A consumer garden brand wants a robotic lawn mower for owners of medium and large gardens who no longer want to mow. It will have the mower made under contract and sell it in its own colours, which must last for years in sun and rain. The mower works unattended inside a buried boundary wire, near children, pets and flower beds. It has to notice when it touches something, is lifted or is stopped by hand. Owners set the cutting height without tools, carry the mower with one hand, and change blades with a simple key. A dealer must be able to change the battery.

The brand already has a dock, and the mower drives into it. The dock supplies 25.5 V at 2 A through two fixed pins, 32 mm apart and 122 mm above the ground.

The maker is a plastics moulder with an appliance assembly hall. Large mouldings can't be machined afterwards. Assembly is by hand at benches, with screwdrivers and small presses.

| Need | Target or limit |
|---|---|
| Lawn | up to 1400 m² |
| Running time per charge | 2 h |
| Average power while mowing | 58 W |
| On-board supply | 22.2 V nominal |
| Cutting width | at least 160 mm |
| Cutting height | at least from 30 to 50 mm |
| Slope | 20% |
| Size, to suit the carton and low shrubs | at most 560 × 400 × 270 mm |
| Mass | at most 10 kg |
| Lift at the carrying point | 180 N |
| Protection | IP24 |
| Safety | IEC 60335-2-107 |
| Yearly volume | 30,000 |
| Cost ex works, without dock | at most €220 |

The designer's answer:

**What the lawn asks of the machine**

1. **Energy and pace.** Two hours at 58 W take 116 Wh. Six lithium cells in series give 22.2 V and suit the dock's 25.5 V. One string of 2.6 Ah holds 58 Wh, half of what is needed, and two hold 22.2 V × 5.2 Ah = 115 Wh, which leaves no reserve. So the pack has two strings of 3.0 Ah cells in the same 18650 size: 22.2 V × 6.0 Ah = 133 Wh, for a dearer pack and a longer charge. At 22 m/min and a 180 mm cut, one charge sweeps 22 × 0.18 × 120 = 475 m², so 1400 m² takes three charges.

2. **The slope.** I plan for 9 kg. On 20% the weight pulls back with 88 N × 0.196 = 17 N. With 9 N assumed for rolling in grass, each of two driven wheels of 98 mm radius needs 13 N × 0.098 m = 1.3 N m.

**A loose shell over a sealed box**

3. **Two bodies.** One rigid shell would be cheaper, but its seals would have to follow the hatches and the stop button, and it would feel a hedge mainly through the wheel motors' current. I put the motors, boards and battery in a tub and lid, and float the shell over them on four ball-headed posts with rubber buffers. The shell moves 5 mm each way before rings under it meet three towers on the lid. Two magnets, 116 mm apart, show the push to Hall sensors. The front posts also rise 6 mm when the body is lifted. Coils in the nose sense the boundary wire, at a range still to be tested.

4. **The main seal.** A 4 mm silicone cord lies in a 3.1 mm groove round the tub, squeezed by 22%, under 16 screws. The battery bay opens downward behind its own seal, so the dealer needn't open the chassis.

**Grip without a second pair of motors**

5. **Rear drive, front casters.** Four driven wheels would grip better. They add two 565 g gearmotors and two drivers, yet torque isn't short: a 42 mm gearmotor at 120:1 gives 0.034 N m × 120 × 0.65 = 2.65 N m. I buy grip with steel instead: a 0.41 kg ring in each driven wheel, which doesn't load the wheel's bearing. Two cast-iron blocks of about 0.3 kg hold the nose down.

6. **Wheel loads.** A wheel straight on the gearbox shaft would hang 32.5 mm from the gearbox's face. A turned spindle in a 6802 bearing brings the support to 18 mm from the wheel's middle and gives the shaft seal a true surface. The casters turn on 608 bearings, with 8 mm bent rod as both swivel and axle.

**Cutting, and setting the height**

7. **Small free blades.** A rigid bar meets a stone with the rotor's whole energy. Three 2.5 g blades, pivoted at 62.5 mm radius, fold back instead and sweep 180 mm. A 3 mm hex key undoes each one's screw from below. A 50 W motor drives the disc directly at 3400 rpm. A guard stands over the disc, and its comb reaches 6 mm below the blades round all but the front.

8. **Only the cutter moves.** Raising the chassis would move the dock contacts too. The motor therefore hangs in a cup that slides through a wiped sleeve on a Tr10x3 screw. A knob on the screw would need ten turns for 30 mm. Two 56:16 gear stages bring that to 294°, so one dial shows each millimetre from 25 to 55. Friction in the thread and at the screw's foot holds the height, and the O-ring on the knob's shaft keeps it from creeping. The thread climbs 6.4° and is greased, so this margin is thin: it must be worked out, and a detent added to the knob if it fails.

**Stopping it by hand**

9. **Two channels.** The red button travels 3.5 mm. It opens a normally closed switch that rides on the body with it, so a shifted body can't defeat it. A press or a broken wire cuts the bridges' supply and brakes the cutter without the controller. A magnet in the button's mechanism is the second channel. The same press releases the control hatch.

**Carrying, docking and cost**

10. **The handle belongs to the chassis.** A handle on the floating shell would pull the posts apart. This one pushes up on two columns of the tub. The load lies 15 mm behind the tub's wall, so each column's web, taken without the rim above it, sees 90 N × 15 mm / 150 mm³ = 9 MPa.

11. **The dock's pins** meet two sprung bronze plates, from 112 to 132 mm above the ground. The plates swing 20°, which takes up docking error. They sit on the chassis, so the body's float doesn't move them.

12. **Material by price.** At 9 MPa the tub doesn't need glass-filled nylon. PP-GF30 costs less and takes up hardly any water, so its moulded bearing seats keep their size. PA6-GF30 goes where load is concentrated: handle, drive flanges, disc and hinge keepers. The charging plates' tray is made of it too. Shells are ASA, which keeps its colour in the sun. For how many years needs a weathering test.

**How the pieces are made**

- Shells, chassis, wheels, gears and guard are injection moulded, which 30,000 a year pays for. Walls are mostly 2 to 3 mm, with draft, and slides form the drive seats and side holes.
- Seals, boots and grommets are compression moulded. The buffers are cut from hose.
- Blades, weight rings and charging plates are blanked. The blades are then hardened and ground.
- Caster legs are bent from bright rod and zinc plated. The lead screw is cold headed and rolled.
- Spindles are turned, the disc connector is die cast, and the ballast is sand cast.
- Only small mouldings are machined: the cylinder cap is tapped and reamed.
- Motors, bearings, pack, display, key switch and fasteners are bought.

**Order of assembly, and leads**

1. Fit casters and finished drive units to the tub, then ballast, handle, wiper, guide ring and boards.
2. Drop in the cutter's cup with its screw, then rail, lift seat and greased gears.
3. Build up the lid. Plug in its leads with it held 95 mm up, and close it on two locating pins.
4. Fit knob, battery, guard, disc and wheels.
5. Build the body aside, plug in the rain and stop wires with it 190 mm up, and snap it onto the ball heads.
6. Fit the blades last.

The cutter's lead has a free loop for 30 mm of travel. Leads that enter the sealed space from outside or from the battery bay do so in grommets, threaded on before the plugs are crimped.

**Check against the brief**

| Target | Verdict |
|---|---|
| 1400 m² | To be tested: three charges sweep 1425 m², but only without overlap |
| 2 h at 58 W, 22.2 V | Voltage met; running time met on paper by a new, full pack, 133 Wh against 116; charging stops at 24.9 V of 25.2 and cells age, so to be tested |
| Cutting width | Met: 180 mm against 160 |
| Cutting height | Range met: 25 to 55 mm covers 30 to 50; whether it holds while the cutter shakes is to be tested |
| 20% slope | Torque met: 1.3 of 2.65 N m; grip on wet grass to be tested |
| Size | Met: about 500 × 355 × 240 mm, within 560 × 400 × 270 |
| Mass | Not shown: the planned 9 kg, to be weighed, leaves 1 kg for heavier ballast and lift switches, whose mass is still to be worked out |
| 180 N lift | To be tested: 9 MPa in the webs and 13 MPa in the handle's rear wall by calculation, but the handle's roof round the columns isn't worked out |
| IP24 | To be tested |
| Dock | Met for pin height, 122 mm on plates from 112 to 132, and spacing, 16 mm off centre on plates from 8 to 20; charging to be tested |
| IEC 60335-2-107 | Missed: the rear posts and the handle don't signal a lift, and the front posts' signal isn't assured uphill; to be tested, with the blades' stopping time and a foot probe at the comb's open front, once they do |
| 30,000 a year | The processes suit it; hand assembly, with 133 tapping screws, isn't timed yet and has to be |
| €220 | Not costed, which must be done before release; served by the PP chassis, two driven wheels, hand-set height and bent legs |

**What stays open**

The model doesn't have four changes that I call for before release: rear posts with a lift signal, a grip switch, heavier ballast and a tail trim with more clearance.

- The rear posts have no lift switch. A lift by the handle is seen only by the inertial sensor, through the controller. Before release, rear posts that rise and signal like the front ones must stop the blades at a lift by the shell's tail, and a grip switch, wired into the stop loop, at a lift by the handle. Both add cost. Where the rear posts stand, a well like the front ones would reach 5 mm past the lid's side wall with its seal's collar, so their place, the shell's sockets and a board for their sensors have to be worked out. So do the grip's closing force and its sealed lead.
- Facing uphill, little chassis weight is left to draw the front posts out, so the lift signal has a thin margin there. Before release, the nose's load on a 20% climb has to be worked out against springs and boots, and heavier ballast must supply what is lacking, at some cost in mass and grip.
- Several bearing seats come straight from the mould, and their fits need watching: what creep leaves of them must be calculated.
- Walls beside the cutter motor's screws and the height nut are thin, and their stress under load isn't worked out yet.
- Peak wheel torque, 5 N m, passes through one M5 set screw on a flat. This needs a life test.
- Ungreased, the knob would turn stiffly.
- If the tail is shoved hard aside, its trim can touch the handle and comes close to a wheel; its notch must be widened and its ends cut back.

design.py (build123d, millimetres) builds the pieces and their assembly, and ends with product, the parts list, where each made piece names the folder of its shop programs. Its other words: bodies: what moves as one, the first standing still; joins: how the copies of a body hold; joints: a tree, each at 0 in the pose drawn; after: joints that move first; stops: copies that meet at the end of a range; loops: pins that close a linkage; couples: gears, screws, belts and cables; followers: pushed along until they touch; rolls: how it runs on the floor; springs: their two ends; cables: drawn only; order: each copy with the way it comes from, and how far; show: about six seconds of the product at work; along: threaded on before the wire is fixed; yearly: how many are made in a year; spec: the ratings, loads, sizes and flows of such a product; drives: what moves each axis; tools: tool points with their payload. Part 1 of 4:

FILE: design.py
import functools
import math
from bisect import bisect

from build123d import *


# The nose points to -x. The origin is on the ground under the middle of the rear axle.
WALL, SHELL_WALL, DRAFT, SEAM_GAP = 2.5, 3, 1, 0.3
BOSS_D, PILOT_D, CLEAR_D = 7, 2.7, 3.9  # for thread-forming screws 3.5
SMALL_BOSS_D, SMALL_PILOT_D, SMALL_CLEAR_D = 6, 2.2, 3.3  # for thread-forming screws 2.9
CORNER_R, TIGHT_R, RIB_R = 1.2, 0.7, 0.6  # inside corners of the mouldings: half a wall, where room is short, and at the roots of ribs
SHUT_OFF = 3  # lean of the edges along which one half of a mould shuts on the other
SIDES = (-1, 1)  # left, right

# ---- Lower shell. Each row is one station from the nose back: (x, y) of the foot, (x, y, z) of the plinth's edge,
# (x, y, z) of the flare's upper edge, (x, y) of the wall's top.
HULL_FOOT_Z, HULL_TOP_Z = 30, 217
HULL = [
    ((-383, 0), (-379, 0, 99), (-374, 0, 108), (-362, 0)),
    ((-380, 50), (-376, 49, 99), (-371, 48, 108), (-359, 47)),
    ((-372, 90), (-369, 88, 99), (-364, 86, 108), (-352, 82)),
    ((-358, 122), (-355, 120, 99), (-350, 116, 108), (-340, 109)),
    ((-334, 149), (-332, 146, 99), (-328, 141, 108), (-319, 130)),
    ((-298, 165), (-297, 162, 99), (-295, 156, 108), (-290, 145)),
    ((-252, 171), (-252, 169, 99), (-251, 163, 108), (-249, 153)),
    ((-205, 173), (-205, 171, 99), (-205, 165, 108), (-205, 157)),
    ((-165, 175), (-165, 173, 99), (-166, 166, 108), (-166, 159)),
    ((-137, 176.5), (-137, 174.5, 104), (-141, 166, 113), (-141, 160)),
    ((-118, 177.5), (-118, 175, 118), (-124, 166, 125), (-124, 160)),
    ((-106, 177.5), (-106, 175, 139), (-112, 165, 143), (-112, 161)),
    ((-94, 178), (-94, 175, 164), (-99, 164, 167), (-99, 161)),
    ((-78, 178), (-78, 174.5, 186), (-82, 163, 189), (-82, 161)),
    ((-55, 178), (-55, 174, 204), (-57, 162, 208), (-57, 161)),
]
SKIRT_Z, SKIRT_CORNER_R, CHIN = 54, 24, [(-400, 40), (-376, 43), (-354, 54)]
# The shoulder that the upper shell sits on: x, then y and z of the seam, and how steeply it falls outward.
SHOULDER = [(-400, 78, 140, 0), (-372, 80, 140, 0), (-359, 84, 141, 3), (-345, 94, 147, 16), (-327, 106, 156, 20), (-305, 119, 164, 20), (-277, 131, 171, 18),
            (-244, 141, 176, 18), (-202, 149, 179, 18), (-150, 157, 182, 17), (-82, 162, 183, 6), (-50, 162, 183, 4)]
SHOULDER_OPENING = [(-360, 38), (-351, 70), (-327, 95), (-277, 121), (-202, 140), (-140, 149), (-82, 153), (-40, 154)]
SHOULDER_LUGS = [(-320, 90, 154), (-225, 126, 175), (-112, 142, 179)]
LUG_SIZE = (12, 24)
ARCH_SEAM = ((-80, 184), (-70, 173))
PORT = [(-382, 44, 38, 110, 137), (-375.5, 37.5, 36, 112, 136.5), (-363, 31, 30, 116, 135.5)]  # x, half width below and above, floor, roof
BEZEL, BEZEL_R = (52, 41.5, 100, 139.8), 330  # half width below and above, foot, top; its radius in plan
BUMPER_Z, BUMPER_END_X, BUMPER_FRAME = (54.5, 98), (-164, -201), 9
BUMPER_RIBS, BUMPER_BASE, BUMPER_RIB = 4, 1.6, 3.6
BUMPER_LUG_Z, BUMPER_LUG_D, BUMPER_LUGS_Y, BUMPER_LUGS_X = 76, 5, (25, 80), (-290, -205)

# ---- Upper shell. Each row: (x, y, z) of the lower edge of the flank, and of the crease where flank and deck meet.
CANOPY_NOSE = [((-370, 0, 142), (-358, 0, 165)), ((-367, 44, 142), (-356, 36, 165))]
CANOPY = [
    ((-359, 83, 142.5), (-352, 68, 165)),
    ((-327, 106, 157.5), (-318, 77, 176)),
    ((-277, 131, 172.5), (-268, 90, 191)),
    ((-202, 149, 180.5), (-198, 107, 205)),
    ((-140, 158, 184), (-138, 118, 213)),
    ((-82, 161, 184.5), (-82, 123, 217)),
    ((-20, 160, 181), (-20, 125, 219)),
    ((35, 155, 173), (34, 125, 219)),
    ((78, 145, 165), (68, 121, 219)),
    ((100, 122, 159), (85, 106, 219)),
    ((108, 80, 156), (89, 72, 219)),
    ((110, 0, 156), (90, 0, 219)),
]
CANOPY_FOOT_Z, CANOPY_BULGE, SKIRT_DRAFT = 65, 1.6, 2
DECK = [(-400, 145), (-357, 165), (-325, 176.5), (-296, 186), (-247, 198.5), (-212, 206), (-169, 213), (-121, 218), (-44, 221.5), (20, 222), (140, 221)]  # x, z on the centre line
DECK_R = 2200
ARCH_X, ARCH_Z, ARCH_OPEN_R, ARCH_LEAN = -2, 108, 98, 1.3
ARCH = [(174.6, 108), (158, 110), (135, 110), (96, 105)]  # y, radius
TAIL_EDGE = [(84, 108), (98, 92), (138, 92), (154, 84), (164, 84), (180, 97)]  # y, z
TRIM_X, TRIM_Z, TRIM_Y, TRIM_SWEEP, TRIM_SCREW = 102, (72, 158), 123, 10, (98.4, 60)
TRIM_NOTCH = [(54, 141), (54, 114), (61, 107), (61, TRIM_Z[0])]  # y, z: clear of the handle and its columns as the body floats
HANDLE_X, HANDLE_Z, HANDLE_WIDTH, HANDLE_R = (85.6, 114.5), (77, 101), 108, 12
HANDLE_GROOVE, HANDLE_GROOVES_Z = (80, 2.6, 1), (82, 87.5, 93)  # length, width, depth
HANDLE_COLUMN_D, HANDLE_SOCKET, HANDLE_SLOT = 9, 6, 1  # one socket is a slot, this much longer

# ---- Top surround and hatches. POD: x, height over the deck, y of its crease, y of its foot.
POD = [(-340, 0.1, 12, 15), (-305, 0.1, 21, 24), (-273, 0.3, 31, 35), (-248, 3.5, 42, 50), (-226, 6, 48, 61), (-190, 8.5, 53, 75), (-140, 11, 58, 87),
       (-100, 11.5, 60, 93), (-66, 11, 61, 95), (-42, 10.5, 61, 95), (-25, 10.5, 60, 92), (-8, 10, 59, 84), (15, 10, 58, 79), (50, 10, 57, 78), (95, 10, 57, 78)]
SURROUND = [(-325, 21), (-303, 30), (-275, 41), (-248, 54), (-226, 65), (-187, 80), (-140, 91), (-100, 97), (-60, 99), (-40, 99), (-22, 95), (-6, 88), (15, 83), (45, 82), (81, 82)]
SURROUND_R, HATCH_R = (6, 14), {"height": (4, 4), "control": (4, 10)}  # corners in plan: the others, and the two at the rear
SURROUND_LUGS = [(-280, 30, 176), (-215, 60.5, 191), (-72, 90, 206), (70, 73.5, 207)]
SURROUND_GATE, GATE_ROOM = (55, 12), (1, 2.2)  # y and width of its gate; depth and height of the upper shell's pocket for the vestige
HATCH = {"height": [(-193, 53), (-183, 73), (-142, 84), (-102, 90), (-73, 60)], "control": [(-64, 62), (-43, 92), (-26, 89.5), (-9, 82), (15, 77), (57, 76)]}
HATCH_GAP, HATCH_SWING, HATCH_WALL = 0.6, 1.5, 2.2
EAR = ((57, 221), (47, 232))  # the control hatch's sloping rear face
NOTCH_R, NOTCH_DEPTH = 17, 7
HINGE = {"height": (-181, 212), "control": (-52, 224.5)}  # x, z
HINGE_DROP, HINGE_PIN, EYE_Y, MOUNT_SCREW = 17, (3, 50), 13, (10, 12)
HATCH_RIB, HATCH_RIB_Y, HATCH_RIB_END = (1.6, 4.5), (15.8, 21, 26.2), {"height": -86, "control": 28}
KEEPER_X, KEEPER_T, KEEPER_SCREW = (-3.5, 12.5), 3.5, (6.2, HATCH_RIB_Y[1])  # from the hinge pin
WELL_Z = {name: z - HINGE_DROP for name, (x, z) in HINGE.items()}
HATCH_OPEN = {"height": 79, "control": 87.5}
HATCH_SPRING = dict(wire=0.9, radius=2.9, coils=17, pitch=1, legs=(16, 9), free=-105)  # wound up as it is fitted
KNOB_HOLE_D, KEY_HOLE_D, KEYPAD_WINDOW = 68, 40, (66, 84)
BUTTON_X, BUTTON_SIZE, BUTTON_TOP, BUTTON_R, BUTTON_TRAVEL = 58, (36, 70), 240, 6, 3.5
BUTTON_RIM, BUTTON_NOTCH = (3.6, 0.5), 86  # width and height of the rim on its top; width of the control hatch's notch for it
COLLAR_TOP, PLINTH_X, PLINTH = 227, 58.5, [(45, 221), (39, 225.5)]  # the plinth round the collar: its front, and y, z of its foot and its top
BUTTON_POST_Y, BUTTON_SPRINGS = 13, [(50, -26), (50, 26), (67, 0)]
BUTTON_DRAIN, DRAIN_D = (70, 29), 5  # in the rear corners of the button's well
CAM_POST, CAM_POST_D, CAM_STEM_D, GUIDE_PLAY = 21, 7.8, 9, 0.3  # posts and stem guide the button over 40
FLOOR_Z = WELL_Z["control"] - WALL  # the underside of the control well
LATCH_X, LATCH_SIZE, LATCH_Y, LATCH_SPRING_END = 45, (15, 4), (24, 60), 73
LATCH_EAR, PLATE_Z = (19, 3), FLOOR_Z - LATCH_SIZE[1] - 0.4
HOOK_Y, BARB, PLATE_SCREW, BODY_MAGNET_Z, BUMP_MAGNET = (46, 50), 2, (67, 50), 183, (BUTTON_X, 58)
HOOK_FOOT, OVERTRAVEL = (8, 1.2), 0.7  # a rib ahead of each hook, and its height over the well's floor with the hatch latched
TRAY_Z, STEM_GUIDE_Z = 191, (186, 197)
SWITCH_AT, SWITCH, SWITCH_SOCKET = (69.5, -3), (5.3, 13.3, 6.5), (6, 4.5)  # the socket's length and height
SWITCH_PLUNGER, SWITCH_STROKE = (2.4, 2.3), 2  # diameter, and height over the case
RAIN_PIN_X, RAIN_PIN_Y, RAIN_PIN = -297, 3.5, (2.5, 12, 4, 1.5)  # shank and its length, head and its height
RAIN_BOSS, RAIN_SLEEVE = 7, (4.6, 12)

# ---- Rear wheels, about their axis, with the outer face at 0
AXLE_Z, WHEEL_FACE_Y, WHEEL_WIDTH, WHEEL_WALL = 98, 166, 35, 2.2
RIM_R, RIM_SEAT_R, DISH_R, TYRE_R = 82, 80, 74, 93
GATE_FLAT = 0.4  # on the rim, so that the gate's vestige clears the tread
TREAD_LUGS, SPOKES, DISH_DEPTH, DISH_STEP, HUB_RECESS = 24, 3, 10, (70, 5), (25, 6)  # the step round the dish: radius, depth
SPOKE_EDGE, SPOKE_SLOT = ((22, 18), (74, 24)), ((27, 4.5), (74, 9))
SPOKE_ANGLES = {-1: 86, 1: 26}
WHEEL_SCREWS = [window + turn for window in (60, 180, 300) for turn in (-18, 18)]
WHEEL_SCREW_R, WEIGHT_RING = 50, (158, 107.4, 5)

# ---- Chassis
TUB = [(-303, 40, 12), (-328, 56, 12), (-328, 110, 26), (-120, 110, 200), (-60, 107, 200), (86, 107, 22)]  # x, y, corner radius
TUB_FLOOR_Z, SUMP_Z, SUMP_X, RIM_Z, TUB_DRAFT = 83.5, 68, -42, 132, 1.5
TUB_INSIDE_Z = TUB_FLOOR_Z + SHELL_WALL
RIM_WIDTH, SEAL_D, SEAL_GROOVE, DRIVE_SLIDE = 7, 4, (4.8, 3.1), 32
# Ears on the rim: x, y, and the way to the wall in degrees. The last ones run down as the handle's columns.
SCREW_EARS = [(-311, 30, 0), (-336, 76, 0), (-270, 118, -90), (-190, 118, -90), (-115, 118, -90), (-45, 115, -90), (45, 115, -90), (94, 40, 180)]
PIN_EAR, LID_PIN, EAR_OUT, EAR_WEB = (-230, 118, -90), (4, 7), 8, (2.2, 26)  # pin: diameter, height; web: thickness, depth
LID_SCREWS, HANDLE_COLUMN = [ear[:2] for ear in SCREW_EARS], SCREW_EARS[-1][:2]
LID_Z, LID_NOSE_Z, LID_STEP_X, DOME, KEY_PLATFORM = 160, 143, -228, (-62, 272, 148, 178), (0, 78, 94, 194)  # x, length, width, top
LID_COLLAR, PLATFORM_FLANGE, PLATFORM_SCREWS = 4, 3, [(-28, 57), (28, 57)]
STOP_TOWERS = [(-262, 0, 20, 186, 10), (0, -63, 14, 202.5, 6.5), (0, 63, 14, 202.5, 6.5)]  # the bump stops: x, y, diameter, top, depth in the surround's ring
WIRE_FENCE = (-12, 103, 96, 10)  # x, y, length, height
BATTERY_X, BATTERY, PLUG_ROOM, BAY_SCREWS = 48, (42, 116, 70), 26, [(15.5, 27), (80.5, 27), (34, 85), (62, 85)]
BAY, BATTERY_Y = (BATTERY[0] + 3.4, BATTERY[1] + 3.4 + PLUG_ROOM), PLUG_ROOM / 2
BATTERY_SOCKET = (-11.8, 10, 13, 9)  # x on the pack's end, side, length, height over the pack's foot
BAY_COVER_T, BAY_SEAL_D, BAY_GROOVE, BAY_SEAL_OUT = 4, 3, (3.7, 2.3), 4
BATTERY_PAD, PAD_SQUEEZE = (30, 40, 4), 0.3
BATTERY_Z = SUMP_Z + 3
BAY_TOP = BATTERY_Z + BATTERY[2] + BATTERY_PAD[2] * (1 - PAD_SQUEEZE)
BALLAST_AT, BALLAST, BALLAST_SCREW = (-188, 83), (56, 34, 21), 35  # holds the nose down when it climbs and starts
CABLE_D, WIRE_D, WIRE_APART, CABLE_HOLE, WIRE_HOLE = 4.5, 1.8, 1.15, 16, 14  # the grommets' holes pass the leads' plugs
GROMMETS = {"battery": (BATTERY_X + BATTERY_SOCKET[0], -62), "charging": (-290, -30), "rain": (-290, 30), "stop": (20, 90)}
CABLE_FORK, VENT_AT, VENT = (-128, 68.5), (-62, 12), (6, 12.7)  # vent: hole, patch
KEY_AT, KEY_Z, KEY_PEDESTAL_D, KEY_SWITCH = (-100, -52), 188, 36, (19, 22, 25, 4)  # under the height hatch; thread and its length, bezel and its height
# Boards: place, size, screws, and the sockets of their leads
MAIN_BOARD = ((-69, 0, 97), (78, 144), [(x, y) for x in (-34, 20) for y in (-67, 0, 67)],
              {"battery": (32, -16), "key": (32, -3), "display": (33, 16), "left": (33, -46), "right": (33, 46), "cutter": (-14, -57), "coil": (-33, -28), "charging": (-32, 18),
               "rain": (-33, 36), "hall": (2, 66), "update": (4, -66)})
COIL_BOARD = ((-258, 0, 106), (40, 196), [(x, side * y) for x, y in ((-14, 62), (14, 20)) for side in SIDES], {"coil": (13, -40)})
HALL_BOARD = ((57, 0, 170.2), (24, 128), [(0, -42), (0, 42)], {"hall": (4, -26), "stop": (4, 26), "keys": (-8, 0)})
UPDATE_BOARD = ((-78, -89, 97), (46, 24), [(-18, 0), (18, 0)], {"update": (-8, 7)})
BOARD_T, BOARD_R, UPDATE_PORT_D, KEY_TAIL_X = 1.6, 2, 20, 26
DISPLAY, DISPLAY_SCREWS, DISPLAY_Z = (-17, (28, 58)), [(-28, 35), (-6, 35)], 182.5

# ---- Wheel drives, along their axis from the gearbox's face
DRIVE_Y, GEARMOTOR, DRIVE_RATIO = 116, (42, 46, 50), 120
GEARMOTOR_BOSS, GEARMOTOR_PCD, GEARMOTOR_SHAFT, GEARMOTOR_FLAT = (25, 2), 35, (8, 20), (7, 15)  # the face of an IG42 gearbox, with four M3
DRIVE_SCREW_R, FLANGE_T, DRIVE_BEARING_AT, DRIVE_SEAL_AT, DRIVE_SEAL_D, DRIVE_TUBE = 29.5, 3, 12, 17.5, 25, 23
SPINDLE_D, SPINDLE_COLLAR, SPINDLE_HEX, SPINDLE_HEX_AT, SET_SCREW, SET_SCREW_AT, WHEEL_BOLT = 15, (17.8, 3), 13, 24.5, (5, 6), 8.2, 16
ACCESS_D, DRIVE_TUBE_D = 3.2, 28.6  # the hole for the set screw's key
FACE_SEAL = (45, 2)  # the O-ring under each motor
SPINDLE_END, BOLT_THREAD = WHEEL_FACE_Y - HUB_RECESS[1] - DRIVE_Y, WHEEL_BOLT + 2  # the spindle ends flush with the hub, so that the bolt tightens on steel

# ---- Cutter and height unit, about the cutter's axis, set to 40
CUTTER_X, CUT_Z, LIFT = -155, 40, 15
BLADE, BLADE_PIVOT_R, BLADE_HOLE, BLADE_BEVEL, BLADES = (35, 18, 0.6), 62.5, (6.2, 8), 20, 3  # the tips sweep 180
BLADE_SCREW = (6, 1.2, 11, 2.4, 6)  # shoulder and its length, head and its height, length of the M4 thread
DISC_R, DISC_Z, DISC_HUB_Z, DISC_SCREW_R = 72, 41.2, 47, 12
CONNECTOR_Z = (49.5, 58)
GUARD_R, CUP_D, CUP_Z, MOTOR_Z = 97, 60, (63, 126), 66
GUARD_DISH_Z, GUARD_HOLE_R, GUARD_SCREW_R = 56, 18, 25.5
COMB, COMB_Z, COMB_PITCH, COMB_ARC = (8, 3), CUT_Z - 6, 7.5, 270  # teeth 10 apart fence the blades in; the front stays open for the grass
CUTTER_MOTOR, CUTTER_SHAFT, CUTTER_SHOULDER_D, CUTTER_MOTOR_PCD = (52, 58), (8, 7), 10, 38
LEAD_NOTCH = (8.5, 7.5, 3.8)  # width, depth, radius
CAP_SCREW_R, CAP_SCREWS, CAP_VENT_D, CAP_RIB_Z, CAP_ARM = 33.5, (60, 120, 180, 300), 36, (119, 133), 18
SLEEVE_D, SLEEVE_TOP, WIPER_Z, RING_SCREW_R = 69, 98, 95.5, 39
WIPER_T, WIPER_SQUEEZE, WIPER_LIP, RING_BORE = 1.6, 0.3, (29.2, 4.6), 60.7  # lip: radius, depth
GUIDE_Y, GUIDE_Z, RAIL_D = 48, 112, 8
LEAD_D, LEAD_PITCH, JOURNAL_D = 10, 3, 6  # Tr10x3
RAIL_ANGLE, RAIL_BUSH_Z = 150, (107.5, 133)  # the rail stands on the lead screw's circle
SEAT_Z, SEAT_LEG, FOOT_Z = 149, (34, 50), GUIDE_Z - LIFT
MODULE, PINION, WHEEL, GEAR_WIDTH, GEAR_Z = 1, 16, 56, 6, (152, 159)
KNOB_RATIO = (WHEEL / PINION) ** 2
KNOB_RANGE = LIFT / LEAD_PITCH / KNOB_RATIO * 360  # each way: the whole height lies within one turn
KNOB_AT, KNOB_D, KNOB_Z, KNOB_SHAFT_D, GEAR_PIN_D = (20, 0), 50, (183, 200, 213), 10, 5
GEAR_PIN_Z = (148, 168)
GEAR_COVER_Z, GEAR_COVER_CORNER, GEAR_COVER_SCREWS = 166, (14, 35), [(-15, -11), (60, 2), (20, 72)]

# ---- Casters, about the swivel axis
CASTER_AT, CASTER_D, CASTER_WIDTH, TRAIL = (-300, 80), 66, 26, 18
LEG_D, LEG_BEND_R, LEG_KNEE_Z, LEG_OUT, LEG_WASHER, LEG_END = 8, 10, 73, 26, (8.4, 16, 1.6), 5.6
BUSH_L, BUSH_FLARE, AXLE_CAP, SWIVEL_BEARING_Z, TOWER_D = 3, (15, 4.5), (16, 6.3), (86, 105), 27
BEARINGS = {"608": (8, 12.5, 13, 22, 7, 19), "6802": (15, 17.9, 18.3, 24, 5, 21)}  # bore, inner ring, seal's bore, outside, width, outer ring's bore

# ---- Body posts
FRONT_POST, REAR_POST, BUFFER = (-255, 78), (58, 96), (14, 22)  # buffer: diameter, length
PEG, BUFFER_BORE, CLAMP = (7.4, 7), 7, (13, 0.6, 5)  # peg: diameter, length; clip: closed bore, band thickness, width
SOCKET_FLANGE, SOCKET_WALL, SOCKET_PLATE = 3, 2.8, (38, 17, 1)
BALL_D, BALL_HEIGHT, SOCKET_SCREW, BUMP, BODY_LIFT = 10, 9, 14, 5, 6
PLUNGER_Z, PLUNGER_D, PLUNGER_FOOT, POST_WELL_D, POST_COVER_SCREW, POST_SEAL = (114.5, 147), 10, (19, 3), 20.4, 17.5, (23, 1.5)
BOOT_WALL, BOOT_R, BOOT_FOOT = 0.9, (10.4, 15.2), (1.2, 3)  # middle of the wall at the folds' roots and crests; thickness and height of the foot
BOOT_Z, BREATHER_D = (3.4, 4.9, 6.8, 8.2, 10.5, 12, 14.2, 15.6), 1.3  # the turns of its two folds, from the foot to the lip
BALL_Z = {"front": PLUNGER_Z[1] + BUFFER[1] + BALL_HEIGHT, "rear": LID_Z + BUFFER[1] + BALL_HEIGHT}
MAGNET, MAGNET_SEAT_D = (6, 3), 6.15

# ---- Charging contacts
CONTACT_AT, CONTACT_Z, CONTACT, CONTACT_ANGLE, CONTACT_SWING = (-335, 26), (112.2, 131.6), (24, 0.5), 42, 20
CONTACT_TRAY_Z, CONTACT_TRAY_SCREW, CONTACT_PIN, CONTACT_NECK, CONTACT_LEAD = 109.5, (-323, 34), (3, 28), (7, 9.6), 9.5  # the tray and its stops lie under the port's floor
HOOD_X, HOOD_RAMP, HOOD_SLOT = -340, (10, 5, 44), (-319, 10, 48)  # the ramp's length, rise and width; x and size of the slot for the leads
CONTACT_SPRING = dict(wire=0.8, radius=2.6, coils=4, pitch=0.9, legs=(8, 9), free=-25)
# Compression springs: wire, outside diameter, active coils, free length, fitted length
COIL_SPRINGS = {"button": (0.6, 7, 14, 36, BUTTON_TOP - WALL - WELL_Z["control"]), "latch": (0.35, 3.8, 10, 17, LATCH_SPRING_END - LATCH_Y[1]),
                "post": (0.9, 17, 7, 31, LID_NOSE_Z - PLUNGER_Z[0] - PLUNGER_FOOT[1])}


def slope(degrees):
    return math.tan(math.radians(degrees))


def on_circle(radius, degrees, at=(0, 0)):
    return at[0] + radius * math.cos(math.radians(degrees)), at[1] + radius * math.sin(math.radians(degrees))


def both(points):
    """Points (x, y, ...) and their mirror images across the centre plane."""
    return [(p[0], side * p[1], *p[2:]) for p in points for side in (-1, 1)]


def read(table, x):
    """The row of a table at x, on curves that pass through its rows and never overshoot them."""
    k = min(max(bisect([row[0] for row in table], x) - 1, 0), len(table) - 2)

    def rate(i, c):
        return (table[i + 1][c] - table[i][c]) / (table[i + 1][0] - table[i][0])

    def lean(i, c):
        p, q = rate(max(i - 1, 0), c), rate(min(i, len(table) - 2), c)
        return 2 * p * q / (p + q) if p * q > 0 else 0

    h = table[k + 1][0] - table[k][0]
    s = (x - table[k][0]) / h
    return [(1 + 2 * s) * (1 - s) ** 2 * table[k][c] + s * (1 - s) ** 2 * h * lean(k, c) + s * s * (3 - 2 * s) * table[k + 1][c] + s * s * (s - 1) * h * lean(k + 1, c)
            for c in range(1, len(table[0]))]


def steps(first, last, count):
    return [first + (last - first) * k / (count - 1) for k in range(count)]


def runs(points):
    """Distance along a row of points."""
    out = [0.0]
    for a, b in zip(points, points[1:]):
        out.append(out[-1] + (Vector(b) - Vector(a)).length)
    return out


def prism(points, plane, first, last):
    """A polygon on a plane, drawn from first to last along the plane's normal."""
    face = Face(Wire.make_polygon([plane.from_local_coords((*p, first)) for p in points]))
    return Solid.extrude(face, plane.z_dir * (last - first))


def slab(x, y, z):
    """A box between pairs of coordinates."""
    return Solid.make_box(x[1] - x[0], y[1] - y[0], z[1] - z[0], Plane((x[0], y[0], z[0])))


def rod(x, y, d, first, last, draft=0.0):
    """An upright round of diameter d at the height first; a positive draft widens it toward last."""
    plane, far = Plane((x, y, first), x_dir=(1, 0, 0), z_dir=(0, 0, last - first)), d / 2 + abs(last - first) * slope(draft)
    return Solid.make_cone(d / 2, far, abs(last - first), plane) if draft else Solid.make_cylinder(d / 2, abs(last - first), plane)


def rounded(length, width, radius, at):
    """A rectangle with round corners, as a wire about the point at."""
    wire = Wire.make_rect(length, width)
    return Pos(at) * wire.fillet_2d(radius, wire.vertices())


def pad(x, y, length, width, radius, first, last, draft=DRAFT):
    """An upright block with round corners, of the given size at the height first; a positive draft widens it toward last."""
    more = abs(last - first) * slope(draft)
    return Solid.make_loft([rounded(length, width, radius, (x, y, first)), rounded(length + 2 * more, width + 2 * more, max(radius + more, 0.2), (x, y, last))], ruled=True)


def inset(rails, depth):
    """A net of rails, each a row of points, moved inward by depth; the first and last rail stay level."""
    def normal(i, j):
        return (rails[i + 1][j + 1] - rails[i][j]).cross(rails[i + 1][j] - rails[i][j + 1]).normalized()

    out = []
    for i, rail in enumerate(rails):
        out.append([])
        for j, point in enumerate(rail):
            near = [normal(a, b) for a in (i - 1, i) for b in (j - 1, j) if 0 <= a < len(rails) - 1 and 0 <= b < len(rail) - 1]
            mean = sum(near, Vector()) / len(near)
            move = mean * (depth / mean.dot(mean))
            out[-1].append(point + (Vector(move.X, move.Y, -depth if i == 0 else 0) if i in (0, len(rails) - 1) else move))
    return out


def grown(points, by):
    """A closed clockwise polygon moved outward."""
    out = []
    for a, p, b in zip(points[-1:] + points[:-1], points, points[1:] + points[:1]):
        m, n = (Vector(-d.Y, d.X).normalized() for d in (Vector(p) - Vector(a), Vector(b) - Vector(p)))
        out.append(tuple(Vector(p) + (m + n) * (by / (1 + m.dot(n))))[:2])
    return out


def outline(half, by, z, first, lines, radii):
    """A symmetric plan from its +y half: straight at both ends, up to the point first and for the last lines; a curve along the side; round at the corners."""
    points = [Vector(*p, z) for p in grown([*half, *((x, -y) for x, y in half[::-1])], by)][:len(half)]
    last = len(half) - 1 - lines
    edges = []
    for flip in (Vector(1, 1, 1), Vector(1, -1, 1)):
        side = [Vector(p.X, p.Y * flip.Y, z) for p in points]
        edges += [Edge.make_line(a, b) for a, b in (*zip(side[:first], side[1:first + 1]), *zip(side[last:], side[last + 1:]))]
        edges.append(Edge.make_spline(side[first:last + 1], parameters=runs(half[first:last + 1])))
    edges += [Edge.make_line(p, (p.X, -p.Y, z)) for p in (points[0], points[-1])]
    face = Face(Wire(edges))
    face = face.fillet_2d(radii[0] + by, face.vertices().sort_by(Axis.X)[:-2])
    return face.fillet_2d(radii[1] + by, face.vertices().sort_by(Axis.X)[-2:]).outer_wire()


def column(half, by, z, radii, first=0, lines=0, draft=0.0):
    """The upright body over a symmetric plan; with draft it has the plan's size at its top and narrows downward."""
    if draft:
        return Solid.make_loft([outline(half, by - (z[1] - v) * slope(draft), v, first, lines, radii) for v in z], ruled=True)
    return Solid.extrude(Face(outline(half, by, z[0], first, lines, radii)), (0, 0, z[1] - z[0]))


def half_section(*points):
    """A half section (radius, z) to revolve about Z."""
    return Face(Wire.make_polygon([(r, 0, z) for r, z in points]))


def corners(part, *heights, inside=True):
    """A solid's sharp inside or outside corners; with heights, only those that lie level at one of them."""
    sides = {}
    for face in part.faces():
        for edge in face.edges():
            if edge.length > 0.01 and (not heights or any(all(abs((edge @ s).Z - z) < 0.01 for s in (0, 0.5, 1)) for z in heights)):
                sides.setdefault(edge, []).append(face.normal_at(edge @ 0.5))
    return ShapeList(edge for edge, pair in sides.items() if len(pair) == 2 and pair[0].cross(pair[1]).dot(edge % 0.5) * (-1 if inside else 1) > 0.5)


def blended(body, outside, inside, rim):
    """A body with its outside and inside corners rounded, but for those of its open end at the height rim."""
    mouth = corners(body, rim, inside=False)
    body = body.solid().fillet(outside, [edge for edge in corners(body, inside=False) if edge not in mouth])
    return body.fillet(inside, corners(body)) if corners(body) else body


def screw_bosses(places, first, last, d=BOSS_D):
    """Bosses of diameter d at their free end, first, that widen toward their root."""
    return [rod(x, y, d, first, last, DRAFT / 2) for x, y in places]


def holes(places, d, first, last):
    return [rod(x, y, d, first, last) for x, y in places]


def pilots(places, d, mouth, end):
    """Cored holes of diameter d at their mouth."""
    return [rod(x, y, d, mouth, end, -DRAFT / 2) for x, y in places]


def shifted(places, by):
    return [(x + by[0], y + by[1]) for x, y in places]


def around(radius, angles, at=(0, 0)):
    return [on_circle(radius, angle, at) for angle in angles]


# ======== The skin. Each of these bodies is the outside at depth 0, and the room inside at a depth of one wall.

def hull_rails():
    rails = [[Vector(*row[0], HULL_FOOT_Z) for row in HULL], [Vector(row[1]) for row in HULL], [Vector(row[2]) for row in HULL], [Vector(*row[3], HULL_TOP_Z) for row in HULL]]
    return [[Vector(p.X, -p.Y, p.Z) for p in rail[:0:-1]] + rail for rail in rails]


def horseshoe(rail):
    """A rail round the nose, shut by a straight line behind."""
    return Wire([Edge.make_spline(rail, parameters=runs(hull_rails()[1])), Edge.make_line(rail[-1], rail[0])])


@functools.cache
def hull(depth):
    """Plinth, flare and wall of the lower shell."""
    return Solid.make_loft([horseshoe(rail) for rail in inset(hull_rails(), depth)], ruled=True)


@functools.cache
def shoulder(depth):
    """All that lies under the lower shell's shoulder."""
    sections = []
    for x in steps(SHOULDER[0][0], SHOULDER[-1][0], 36):
        y, z, fall = read(SHOULDER, x)
        z -= depth * math.hypot(1, slope(fall), read(SHOULDER, x + 1)[1] - z)
        half = [(y - 14, z + 14 * slope(fall)), (200, z - (200 - y) * slope(fall)), (200, 10 - depth)]
        sections.append(Wire.make_polygon([(x, *p) for p in half] + [(x, -v, w) for v, w in half[::-1]]))
    return Solid.make_loft(sections)


def ahead_of_arch_seam(gap):
    (x0, z0), (x1, z1) = ARCH_SEAM
    return prism([(-420, 0), (x1 + gap, 0), (x1 + gap, z1), (4 * x0 - 3 * x1 + gap, 4 * z0 - 3 * z1), (-420, 4 * z0 - 3 * z1)], Plane.XZ, -220, 220)


def deck_z(x, y=0):
    return read(DECK, x)[0] - y * y / (2 * DECK_R)


def deck_depth(x, depth):
    return depth * math.hypot(1, deck_z(x + 0.5) - deck_z(x - 0.5))


@functools.cache
def deck(depth):
    """All that lies under the crowned deck."""
    sections = []
    for x in steps(DECK[0][0], DECK[-1][0], 19):
        left, top, right = (Vector(x, y, deck_z(x, y) - deck_depth(x, depth)) for y in (-200, 0, 200))
        sections.append(Wire([Edge.make_three_point_arc(left, top, right), *Wire.make_polygon([right, (x, 200, 0), (x, -200, 0), left], close=False).edges()]))
    return Solid.make_loft(sections)


@functools.cache
def canopy(depth):
    """Nose facet, flanks and tail of the upper shell, running on past the deck."""
    half = [(Vector(low), Vector(high)) for low, high in CANOPY_NOSE + CANOPY]
    ring = half + [tuple(Vector(p.X, -p.Y, p.Z) for p in pair) for pair in half[-2:0:-1]]
    ring = ring[-1:] + ring + ring[:1]
    rails = [[], [], [], [], []]
    for (before, _), (low, high), (after, _) in zip(ring, ring[1:], ring[2:]):
        along = (after - low).normalized() + (low - before).normalized()
        out = Vector(-along.Y, along.X).normalized()
        past = high + (high - low).normalized() * 5
        bulge = along.cross(low - high).normalized() * CANOPY_BULGE * (high - low).length / 60
        foot = low + out * (low.Z - CANOPY_FOOT_Z) * slope(SKIRT_DRAFT)
        for rail, point in zip(rails, (Vector(foot.X, foot.Y, CANOPY_FOOT_Z), low, (low + high) / 2 + bulge, past, Vector(past.X * 0.9 - 13, past.Y * 0.8, 250))):
            rail.append(point)
    rails = [rail[1:-1] for rail in inset([rail[-1:] + rail + rail[:1] for rail in rails], depth)]
    corner, lows = len(CANOPY_NOSE), [low for low, _ in ring[1:-1]]
    parts = (lambda row: row[-corner:] + row[:corner + 1], lambda row: row[corner:len(row) - corner + 1])
    wires = [Wire([Edge.make_spline(part(rail), parameters=runs(part(lows))) for part in parts]) for rail in rails]
    bands = [Shell.make_loft(wires[:2], ruled=True), Shell.make_loft(wires[1:4]), Shell.make_loft(wires[3:], ruled=True)]
    return Solid(Shell([Face(wires[0]), *(face for band in bands for face in band.faces()), Face(wires[-1])])).fix()


def archway(y, radius, lean=0.0, foot=CANOPY_FOOT_Z - 10, draft=SKIRT_DRAFT):
    """An arch about the wheel, on legs that spread by the draft; lean tips it inward at the top and at the rear."""
    def at(x, z):
        return Vector(x, y - math.copysign(1, y) * (z - ARCH_Z + x - ARCH_X) * slope(lean), z)

    ends = [on_circle(radius, angle, (ARCH_X, ARCH_Z)) for angle in (draft, 90, 180 - draft)]
    spread = (ends[0][1] - foot) * slope(draft)
    legs = Wire.make_polygon([at(*ends[2]), at(ends[2][0] - spread, foot), at(ends[0][0] + spread, foot), at(*ends[0])], close=False)
    return Wire([Edge.make_three_point_arc(*(at(*p) for p in ends)), *legs.edges()])


@functools.cache
def arch(depth, side):
    return Solid.make_loft([archway(side * (y - depth * (k == 0)), r - depth, ARCH_LEAN, CANOPY_FOOT_Z - 10 - depth) for k, (y, r) in enumerate(ARCH)])


def wheel_openings():
    return [Solid.extrude(Face(archway(side * 166, ARCH_OPEN_R, foot=0, draft=SHUT_OFF)), (0, side * 20, 0)) for side in (-1, 1)]


@functools.cache
def upper_body(depth):
    with BuildPart() as p:
        add(canopy(depth))
        add(deck(depth), mode=Mode.INTERSECT)
        add([arch(depth, side) for side in (-1, 1)])
    return p.part.solid()


def port_frame(row, by):
    x, below, above, floor, roof = row
    face = Face(Wire.make_polygon([(x, -below - by, floor - by), (x, below + by, floor - by), (x, above + by, roof + by), (x, -above - by, roof + by)]))
    return face.fillet_2d(4 + by, face.vertices()).outer_wire()


def port(by, ahead):
    """The funnel in the nose that leads the dock's pins to the charging plates."""
    return Solid.make_loft([port_frame(row, by) for row in ((PORT[0][0] - ahead, *PORT[0][1:]), *PORT)], ruled=True)


def bezel(depth):
    """The raised frame round the port."""
    below, above, foot, top = BEZEL
    nose = HULL[0][1][0] + 0.5
    with BuildPart() as p:
        with BuildSketch(Plane.YZ.offset(nose - 5)) as s:
            Polygon((depth - below, foot - depth), (below - depth, foot - depth), (above - depth, top - 1.5 * depth), (depth - above, top - 1.5 * depth), align=None)
            fillet(s.vertices().group_by(Axis.Y)[-1], 6 - depth)
        extrude(amount=22)
        add(Pos(nose + BEZEL_R, 0) * rod(0, 0, 2 * (BEZEL_R - depth), foot - 5, top + 5, -3), mode=Mode.INTERSECT)
    return p.part


@functools.cache
def lower_body(depth):
    with BuildPart() as p:
        add(hull(depth))
        add(shoulder(depth), mode=Mode.INTERSECT)
    return p.part.solid()


@functools.cache
def pod(depth, fade):
    """The raised middle of the deck. With fade it sinks into the deck under the control hatch."""
    sections = []
    for x in steps(POD[0][0], POD[-1][0], 30):
        rise, crease, foot = read(POD, x)
        rise *= read([(-400, 1), (-45, 1), (0, 0.02), (140, 0.02)], x)[0] if fade else 1
        sink = deck_depth(x, depth)
        top = [Vector(x, y, deck_z(x, y) + rise * (1 - 0.18 * (y / crease) ** 2) - sink) for y in (-crease, 0, crease)]
        mitre = depth * min(rise / (foot - crease) / 2, 0.3)
        top = [Vector(x, p.Y - math.copysign(mitre, p.Y) * bool(p.Y), p.Z) for p in top]
        side = [(foot - mitre, deck_z(x, foot) - sink), (120, deck_z(x, 120) - sink), (120, 120 - depth)]
        rest = [top[2], *((x, y, z) for y, z in side), *((x, -y, z) for y, z in side[::-1]), top[0]]
        sections.append(Wire([Edge.make_three_point_arc(*top), *Wire.make_polygon(rest, close=False).edges()]))
    return Solid.make_loft(sections)


def plinth_ring(z, out):
    """The plinth's outline at the height z, moved outward."""
    foot, edge = hull_rails()[:2]
    ring = [(a + (b - a) * ((z - HULL_FOOT_Z) / (HULL[0][1][2] - HULL_FOOT_Z))) for a, b in zip(foot, edge)]
    moved = grown([(p.X, p.Y) for p in ring] + [(0, ring[-1].Y), (0, ring[0].Y)], out)[:len(ring)]
    return horseshoe([Vector(*p, z) for p in moved])


# ======== The floating body

def lug_room(x, y, z, low, high):
    """Just round the lug whose foot lies at z."""
    more = 0.1 + low * slope(SHUT_OFF)
    return pad(x, y, LUG_SIZE[0] + 2 * more, LUG_SIZE[1] + 2 * more, 3 + more, z + low, z + high, SHUT_OFF)


def lugs(places, skin):
    """Posts that hang from the edge of an opening, and the feet that are left of them when the opening is cut."""
    posts = [pad(x, y, *LUG_SIZE, 3, z, z + 30, SHUT_OFF) for x, y, z in both(places)]
    return Compound(posts) & skin, [lug_room(x, y, z, -1, WALL) for x, y, z in both(places)]


def ball_centres():
    return [(x, y, BALL_Z[end]) for end, at in (("front", FRONT_POST), ("rear", REAR_POST)) for x, y in both([at])]


def socket_screws():
    return [(x + way * SOCKET_SCREW, y, z - SOCKET_FLANGE) for x, y, z in ball_centres() for way in (-1, 1)]


def hanging_bosses(places, skin, under, d=BOSS_D, pilot=PILOT_D, floor=0.5):
    """Screw bosses under a curved skin, and their pilot holes, which end near the skin's underside."""
    bosses = Compound([rod(x, y, d, z, z + 45, DRAFT / 2) for x, y, z in places]) & skin
    return bosses.solids(), [rod(x, y, pilot, z, min(height_of(under, x, y) - floor, z + 9.5 * pilot), -DRAFT / 2) for x, y, z in places]


def height_of(body, x, y):
    return max(point.Z for point, _ in body.find_intersection_points(Axis((x, y, 0), (0, 0, 1))))


def tail_edge():
    half = [*TAIL_EDGE, (200, TAIL_EDGE[-1][1]), (200, 0)]
    return prism([*half[::-1], *((-y, z) for y, z in half)], Plane.YZ, -90, 130)


def gate_room(grow=0):
    """Under the edge of the upper shell's opening, facing the surround's gate."""
    x, (y, width), (depth, height) = SURROUND[-1][0] + SEAM_GAP, SURROUND_GATE, GATE_ROOM
    z = deck_z(x, y) - SHELL_WALL + height
    return pad(x, y, 2 * (depth + grow), width + 4 + 2 * grow, depth / 2, z + grow, z - height - 1, SHUT_OFF)


def make_upper_shell():
    screws = [(x, y, z + WALL) for x, y, z in both(SHOULDER_LUGS)] + socket_screws()
    props = [(x, y, z + BALL_D / 2 + SOCKET_WALL - 0.4) for x, y, z in ball_centres()]  # the body's weight rests on the sockets' domes
    bosses, bores = hanging_bosses(screws + props, upper_body(SHELL_WALL / 2), upper_body(SHELL_WALL))
    tail_bosses, tail_bores = hanging_bosses(both([(*TRIM_SCREW, TRIM_Z[1] - 0.1)]), upper_body(SHELL_WALL / 2), upper_body(SHELL_WALL), SMALL_BOSS_D, SMALL_PILOT_D, 0)
    posts, feet = lugs(SURROUND_LUGS, deck(SHELL_WALL / 2))
    skin, room = upper_body(0), upper_body(SHELL_WALL)
    valleys = corners(skin).sort_by(Axis.Z)[-len(SIDES):]  # where the arches meet the flanks
    creases = corners(room, inside=False)
    lips = [edge for edge in creases if abs(edge.center().Y) > ARCH[1][0] and edge.center().Z > CANOPY_FOOT_Z]  # behind the lips of the arches
    eaves = [edge for edge in creases if abs(edge.center().Y) < 1 and edge.center().Z > CANOPY_FOOT_Z]  # round the deck
    with BuildPart() as p:
        add(skin.fillet(SHELL_WALL / 2, valleys))
        add(room.fillet(SHELL_WALL / 2, lips + eaves), mode=Mode.SUBTRACT)
        add(shoulder(-0.2) & ahead_of_arch_seam(SEAM_GAP), mode=Mode.SUBTRACT)
        add(wheel_openings(), mode=Mode.SUBTRACT)
        add(tail_edge(), mode=Mode.SUBTRACT)
        add([*bosses, *tail_bosses, *posts.solids()])
        add(column(SURROUND, SEAM_GAP, (160, 240), SURROUND_R).cut(*feet), mode=Mode.SUBTRACT)
        add(gate_room(), mode=Mode.SUBTRACT)
        add(bores + tail_bores + [rod(x, y, CLEAR_D, z - 1, z + 4) for x, y, z in both(SURROUND_LUGS)], mode=Mode.SUBTRACT)
    return p.part


def port_tube():
    """The funnel's outside: its sides lean in toward the floor, for the core."""
    return Solid.make_loft([Wire.make_polygon([(x, -below - 2, floor - 2), (x, below + 2, floor - 2), (x, below + 2.4, roof + 2.2), (x, -below - 2.4, roof + 2.2)])
                            for x, below, _, floor, roof in PORT], ruled=True)


def bumper_lugs():
    """Where the bumper's lugs pass the plinth: a plane on the wall's outside for each, looking outward."""
    ring, out = plinth_ring(BUMPER_LUG_Z, 0).edges().sort_by(SortBy.LENGTH)[-1], []
    line = [ring @ s for s in steps(0, 1, 600)]
    for side in SIDES:
        out += [Plane((min(line, key=lambda q: abs(q.Y - side * y)).X, side * y, BUMPER_LUG_Z), z_dir=(-1, 0, 0)) for y in BUMPER_LUGS_Y]
        out += [Plane((x, min((q for q in line if q.Y * side > 0), key=lambda q: abs(q.X - x)).Y, BUMPER_LUG_Z), z_dir=(0, side, 0)) for x in BUMPER_LUGS_X]
    return out


def skirt_edge():
    """What is cut away under the lower shell's rim: the chin, the skirt and its round rear corner."""
    end = ARCH_X - ARCH_OPEN_R - 1
    with BuildPart() as p:
        with BuildSketch(Plane.XZ) as s:
            Polygon((-400, 0), (-40, 0), (-40, ARCH_Z), (end + 1.5, ARCH_Z), (end - 2, SKIRT_Z), *CHIN[::-1], align=None)
            fillet(s.vertices().sort_by_distance((end - 2, SKIRT_Z))[0], SKIRT_CORNER_R)
            fillet(s.vertices().sort_by_distance(CHIN[1])[0], 40)
        extrude(amount=200, both=True)
    return p.part

def make_lower_shell():
    posts, feet = lugs(SHOULDER_LUGS, shoulder(SHELL_WALL / 2))
    room = lower_body(SHELL_WALL)
    crease = [edge for edge in corners(room, inside=False) if edge.center().X < SHOULDER_LUGS[-1][0] and edge.center().Z > SKIRT_Z]  # where the shoulder meets the wall
    crease.append(room.edges().sort_by_distance(HULL[0][1])[0])  # behind the plinth's edge
    with BuildPart() as p:
        add(lower_body(0))
        add(room.fillet(SHELL_WALL / 2, crease), mode=Mode.SUBTRACT)
        add(ahead_of_arch_seam(0), mode=Mode.INTERSECT)
        add(wheel_openings(), mode=Mode.SUBTRACT)
        add(skirt_edge(), mode=Mode.SUBTRACT)
        add(posts.solids())
        add(column(SHOULDER_OPENING, 0, (120, 220), (20, 20)).cut(*feet), mode=Mode.SUBTRACT)
        add(bezel(0) - hull(SHELL_WALL / 2))
        add(bezel(SHELL_WALL), mode=Mode.SUBTRACT)
        add(port_tube() & (hull(SHELL_WALL / 4) + bezel(SHELL_WALL / 2)))
        add(port(0, 1), mode=Mode.SUBTRACT)
        add([rod(x, y, CLEAR_D, z - 1, z + 4) for x, y, z in both(SHOULDER_LUGS)], mode=Mode.SUBTRACT)
        add([at * rod(0, 0, BUMPER_LUG_D, -6, 4) for at in bumper_lugs()], mode=Mode.SUBTRACT)
    return p.part


def bumper_ends(less):
    """All that lies ahead of the bumper's slanted ends."""
    (low, high), run = BUMPER_Z, (BUMPER_END_X[1] - BUMPER_END_X[0]) / (BUMPER_Z[1] - BUMPER_Z[0])
    return prism([(-400, low - 5), (BUMPER_END_X[0] - 5 * run - less, low - 5), (BUMPER_END_X[1] + 5 * run - less, high + 5), (-400, high + 5)], Plane.XZ, -200, 200)


def make_bumper():
    low, high = BUMPER_Z
    pitch = (high - low + 3) / BUMPER_RIBS
    rib = ((0, BUMPER_BASE), (1.5, BUMPER_RIB), (pitch - 5.5, BUMPER_RIB), (pitch - 3, BUMPER_BASE))
    ribbed = Solid.make_loft([plinth_ring(low + k * pitch + z, out) for k in range(BUMPER_RIBS) for z, out in rib], ruled=True)
    plain = Solid.make_loft([plinth_ring(z, BUMPER_RIB + 0.3) for z in (low + 0.3, high - 0.3)], ruled=True)
    with BuildPart() as p:
        add(ribbed & bumper_ends(BUMPER_FRAME / 2))
        add((plain & bumper_ends(0)) - bumper_ends(BUMPER_FRAME))
        add(Solid.make_loft([plinth_ring(z, 0.1) for z in (low - 2, high + 2)], ruled=True), mode=Mode.SUBTRACT)
        for at in bumper_lugs():  # push-through lugs with a bead behind the wall
            with BuildSketch(Plane(at.origin, x_dir=at.x_dir, z_dir=-at.y_dir)):
                Polygon((0, 1.2), (0, -7), (1.8, -7), (BUMPER_LUG_D / 2 + 0.5, -4), (BUMPER_LUG_D / 2, -3.6), (BUMPER_LUG_D / 2, 1.2), align=None)
            revolve(axis=Axis(at.origin, at.z_dir))
    return p.part


def trim_plan(front, back):
    """The trim's plate between two offsets along x: flat in the middle, swept forward at the ends."""
    line = [(TRIM_X - TRIM_SWEEP, -TRIM_Y), (TRIM_X, 40 - TRIM_Y), (TRIM_X, TRIM_Y - 40), (TRIM_X - TRIM_SWEEP, TRIM_Y)]
    return prism([(x + front, y) for x, y in line] + [(x + back, y) for x, y in line[::-1]], Plane.XY, TRIM_Z[0] - 30, TRIM_Z[1] + 30)


def make_tail_trim():
    """The black apron under the tail, which bridges the chassis' handle. It is moulded along x."""
    (low, top), (screw_x, screw_y), waist = TRIM_Z, TRIM_SCREW, TAIL_EDGE[0][1] + 5
    with BuildPart() as p:
        with BuildSketch(Plane.YZ.offset(TRIM_X - 20)) as s:
            half = [*TRIM_NOTCH, (TRIM_Y - 42, low), (TRIM_Y - 1, low + 12), (TRIM_Y - 1, waist), (screw_y + 20, waist), (screw_y + 10, top)]
            Polygon(*half, *((-y, z) for y, z in half[::-1]), align=None)
            fillet(s.vertices().group_by(Axis.Y)[0] + s.vertices().group_by(Axis.Y)[-2], 6)
        extrude(amount=30)
        add(trim_plan(0, WALL), mode=Mode.INTERSECT)
        add([Plane.YZ * pad(side * screw_y, top - 1.6, 16, 3, 0.5, TRIM_X + 1, screw_x - 5, -DRAFT / 2) for side in SIDES])
        add(holes(both([TRIM_SCREW]), SMALL_CLEAR_D, top - 4, top + 1), mode=Mode.SUBTRACT)
    return p.part


def handle_body(depth, draft=DRAFT):
    (front, rear), (low, top) = HANDLE_X, HANDLE_Z
    with BuildPart() as p:
        add(pad(front, 0, 2 * (rear - front - depth), HANDLE_WIDTH - 2 * depth, HANDLE_R - depth, low - depth, top - depth, -draft))
        fillet(p.edges().group_by(Axis.Z)[-1], 5 - depth)
    return p.part


def make_handle():
    """A pocket for four fingers, open below. Its roof bears on two columns of the tub, so the mower is carried by its chassis."""
    (front, rear), (low, top), (length, width, deep), columns = HANDLE_X, HANDLE_Z, HANDLE_GROOVE, both([HANDLE_COLUMN])
    bore = HANDLE_COLUMN_D + 0.15
    with BuildPart() as p:
        add(handle_body(0))
        add(handle_body(SHELL_WALL), mode=Mode.SUBTRACT)
        add(prism([(0, low - 1), (front, low - 1), (front + (top - low) * slope(DRAFT), top + 1), (0, top + 1)], Plane.XZ, -70, 70), mode=Mode.SUBTRACT)
        add(screw_bosses(columns, top + HANDLE_SOCKET, top - 1, HANDLE_COLUMN_D + 5))  # sockets: the round one places the handle, the slotted one takes up the columns' distance
        add([rod(*columns[0], bore, top, top + HANDLE_SOCKET, DRAFT), rod(*columns[0], CLEAR_D, top - SHELL_WALL, top)], mode=Mode.SUBTRACT)
        for d, amount, taper in ((bore, HANDLE_SOCKET, -DRAFT), (CLEAR_D, -SHELL_WALL, 0)):
            with BuildSketch(Plane.XY.offset(top)):
                with Locations(columns[1]):
                    SlotCenterToCenter(HANDLE_SLOT, d, rotation=90)
            extrude(amount=amount, taper=taper, mode=Mode.SUBTRACT)
        with BuildSketch(Plane.YZ.offset(rear)):
            with Locations(*((0, z) for z in HANDLE_GROOVES_Z)):
                SlotOverall(length, width)
        extrude(amount=-deep, mode=Mode.SUBTRACT)
    return p.part


def hatch_plan(name, by, z, draft=0.0, swing=0.0):
    half = [(x - swing * (k < 2), y) for k, (x, y) in enumerate(HATCH[name])]
    return column(half, by, z, HATCH_R[name], first=1, lines=name == "height", draft=draft)


def well(name, depth):
    """The recess under a hatch."""
    return hatch_plan(name, HATCH_GAP + 0.45 + depth, (WELL_Z[name] - depth, 240), DRAFT, HATCH_SWING)


def button_well(depth, top=240):
    return pad(BUTTON_X, 0, BUTTON_SIZE[0] + 1.6 + 2 * depth, BUTTON_SIZE[1] + 1.6 + 2 * depth, BUTTON_R + 0.8 + depth, WELL_Z["control"] - depth, top, DRAFT / 2)


@functools.cache
def surround_body(depth):
    with BuildPart() as p:
        add(pod(depth, True))
        add([well(name, depth) for name in HATCH], mode=Mode.SUBTRACT)
        add(button_well(depth), mode=Mode.SUBTRACT)
    return p.part.solid()


def mount_screws(name):
    return both([(HINGE[name][0] + MOUNT_SCREW[0], MOUNT_SCREW[1])])


def rain_pins():
    return [(RAIN_PIN_X, side * RAIN_PIN_Y, deck_z(RAIN_PIN_X) + 0.7) for side in SIDES]


def stop_ring(x, y, d, top, deep):
    """Hangs round a tower of the lid and meets it at the end of the body's travel, whichever way it is pushed."""
    bore, mouth = d + 2 * BUMP + 0.06 + 2 * deep * slope(DRAFT / 2), top - deep
    return (rod(x, y, bore + 4.4, mouth, top + 17, DRAFT / 2) - rod(x, y, bore, mouth, top + 17, -DRAFT / 2)) & surround_body(WALL / 2)


def plinth(depth):
    """The step with sloping flanks that carries the stop button's collar."""
    front, rear = PLINTH_X + depth, SURROUND[-1][0] - depth
    return Solid.make_loft([Wire.make_polygon([(front + lean, depth - y, z), (rear - lean, depth - y, z), (rear - lean, y - depth, z), (front + lean, y - depth, z)])
                            for y, z, lean in ((PLINTH[0][0], PLINTH[0][1] - 1.5 * depth, 0), (PLINTH[1][0], PLINTH[1][1] - depth, 0.4))], ruled=True)


def make_surround():
    """The dark panel, with the wells for knob, keypad and stop button."""
    floor, posts = WELL_Z["control"], both([(BUTTON_X, BUTTON_POST_Y)])
    screws = [(x, y, z + WALL) for x, y, z in both(SURROUND_LUGS)] + both([(*PLATE_SCREW, PLATE_Z)])
    bosses, bores = hanging_bosses(screws, pod(WALL / 2, True), pod(WALL, True))
    collar = pad(BUTTON_X, 0, BUTTON_SIZE[0] + 5.6, BUTTON_SIZE[1] + 5.6, BUTTON_R + 2.8, floor - 1, COLLAR_TOP, -DRAFT / 2)
    rest_x, rest_y = HATCH["height"][-1][0] - 7, 40
    face, back = surround_body(0), surround_body(WALL)
    with BuildPart() as p:
        add(face.fillet(CORNER_R, corners(face, *WELL_Z.values())))
        add(back.fillet(WALL, corners(back, *(z - WALL for z in WELL_Z.values()))), mode=Mode.SUBTRACT)
        add(column(SURROUND, 0, (160, 240), SURROUND_R), mode=Mode.INTERSECT)
        add([collar - button_well(0.05), plinth(0) - button_well(1)])
        add(plinth(WALL - 0.3) - button_well(WALL + 0.05), mode=Mode.SUBTRACT)
        fillet(corners(p.part, floor).sort_by(Axis.X)[0], CORNER_R)
        add([stop_ring(*tower) for tower in STOP_TOWERS])
        fillet([edge for edge in corners(p.part) if any(math.dist((x, y), tuple(edge @ 0.5)[:2]) < d / 2 + BUMP + WALL + 1 for x, y, d, _, _ in STOP_TOWERS)], CORNER_R)
        add(bosses)
        # Tubes guide the cam ring's posts, and a peg holds the stop switch in its pocket
        add(screw_bosses(posts, FLOOR_Z + CAM_POST, floor - 1, CAM_POST_D + 3.7) + screw_bosses([(SWITCH_AT[0], SWITCH_AT[1] - 4)], TRAY_Z + SWITCH[2] + 0.05, floor - 1, 3.6))
        add([rod(x, y, CAM_POST_D + GUIDE_PLAY, FLOOR_Z + CAM_POST, FLOOR_Z - 1, DRAFT / 2) for x, y in posts], mode=Mode.SUBTRACT)
        add(holes(both([BUTTON_DRAIN]), DRAIN_D, FLOOR_Z - 1, floor + 1), mode=Mode.SUBTRACT)  # rain runs out of the button's well on to the lid
        add([pad(rest_x + 2, side * rest_y, 5, 2, 0.5, hatch_rest_z(), WELL_Z["height"] - 1, DRAFT / 2) for side in SIDES])  # the height hatch shuts on these
        add([rod(x, y, 5.2, floor - 1, floor + 3) for x, y in BUTTON_SPRINGS])
        add([rod(x, y, 5.5, z, z - RAIN_BOSS) for x, y, z in rain_pins()])
        add(bores + [rod(x, y, RAIN_PIN[0], z + 1, z - 9) for x, y, z in rain_pins()], mode=Mode.SUBTRACT)
        add([hole for name in HATCH for hole in holes(mount_screws(name), SMALL_CLEAR_D, WELL_Z[name] - 4, WELL_Z[name] + 1)], mode=Mode.SUBTRACT)
        with BuildSketch(Plane.XY.offset(WELL_Z["height"] + 1)):
            with Locations((CUTTER_X + KNOB_AT[0], 0)):
                Circle(KNOB_HOLE_D / 2)
            with Locations(KEY_AT):
                Circle(KEY_HOLE_D / 2)
        extrude(amount=-WALL - 2, mode=Mode.SUBTRACT)
        add(pad(CUTTER_X + KNOB_AT[0] + KNOB_HOLE_D / 2 + 5, 0, 7, 1.2, 0.3, WELL_Z["height"] - 0.4, WELL_Z["height"] + 1), mode=Mode.SUBTRACT)  # the knob's index
        with BuildSketch(Plane.XY.offset(floor + 0.5)):
            with Locations((KEY_PLATFORM[0], 0)):
                RectangleRounded(*KEYPAD_WINDOW, 3)
            with Locations(*((LATCH_X + 1, side * (sum(HOOK_Y) + BARB) / 2) for side in SIDES)):
                RectangleRounded(10, 8.6, 1)
        extrude(amount=-WALL - 1, mode=Mode.SUBTRACT)
    return p.part


def hatch_rest_z():
    return height_of(pod(HATCH_WALL, False), HATCH["height"][-1][0] - 7.5, 41) - 0.05


def keeper_screws(name):
    return both([(HINGE[name][0] + KEEPER_SCREW[0], KEEPER_SCREW[1])])


def hatch_ribs(name):
    """Three ribs a side carry the hinge: the pin lies in notches of the inner two and ends at the outer one. The spring bears on a cross rib."""
    (x, z), r, (t, height) = HINGE[name], HINGE_PIN[0] / 2, HATCH_RIB
    front, end, heel, face = HATCH[name][0][0] + 1, HATCH_RIB_END[name], x + KEEPER_X[1], z - r
    saddle = prism([(x + KEEPER_X[0], face - 1), (heel, face - 1), (heel, face), (heel + 25, z + 10), (x + KEEPER_X[0], z + 10)], Plane.XZ, -40, 40)
    with BuildPart() as p:
        add([pad((front + end) / 2, side * y, end - front, t, 0.4, face, z + 22, DRAFT / 2) for side in SIDES for y in HATCH_RIB_Y])
        add(pod(HATCH_WALL + height, False) - saddle, mode=Mode.SUBTRACT)
        add([pad(*at, t, HATCH_RIB_Y[-1] - HATCH_RIB_Y[0], 0.4, face, z + 10, DRAFT / 2) for at in keeper_screws(name)])
        add(screw_bosses(keeper_screws(name), face, z + 10, SMALL_BOSS_D))
        add(pilots(keeper_screws(name), SMALL_PILOT_D, face, height_of(pod(HATCH_WALL - 0.2, False), *keeper_screws(name)[0])), mode=Mode.SUBTRACT)
        with BuildSketch(Plane.XZ):
            with Locations((x, z)):
                Circle(r)
                Polygon((-r, 0), (-r - 0.05, -2 * r), (r + 0.05, -2 * r), (r, 0), align=None)
        extrude(amount=HINGE_PIN[1] / 2, both=True, mode=Mode.SUBTRACT)
        way = 1 if name == "control" else -1
        add(pad(x + way * 7.5, 0, t, 21, 0.4, z + HATCH_SPRING["radius"] + HATCH_SPRING["wire"] / 2, z + 10, DRAFT / 2))
    return (p.part & pod(HATCH_WALL / 2, False)).solids()


def make_height_hatch():
    with BuildPart() as p:
        add(pod(0, False))
        add(pod(HATCH_WALL, False), mode=Mode.SUBTRACT)
        add(hatch_plan("height", 0, (190, 240)), mode=Mode.INTERSECT)
        add(rod(HATCH["height"][-1][0] + NOTCH_R - NOTCH_DEPTH, 0, 2 * NOTCH_R, 220, 240), mode=Mode.SUBTRACT)
        add(hatch_ribs("height"))
        fillet(corners(p.part).filter_by(lambda edge: edge.length > 60), RIB_R)
    return p.part


def control_hatch_body(depth):
    (x0, z0), (x1, z1) = EAR
    shift = depth * math.hypot(1, (x1 - x0) / (z1 - z0))
    return pod(depth, False) - prism([(2 * x0 - x1 - shift, 2 * z0 - z1), (2 * x1 - x0 - shift, 2 * z1 - z0), (120, 2 * z1 - z0), (120, 2 * z0 - z1)], Plane.XZ, -130, 130)


def hook_notch(side, end):
    return slab((LATCH_X - 4, LATCH_X + 2), sorted((side * (HOOK_Y[1] - 0.1), side * end)), (FLOOR_Z - LATCH_SIZE[1] - 0.3, FLOOR_Z + 0.5))
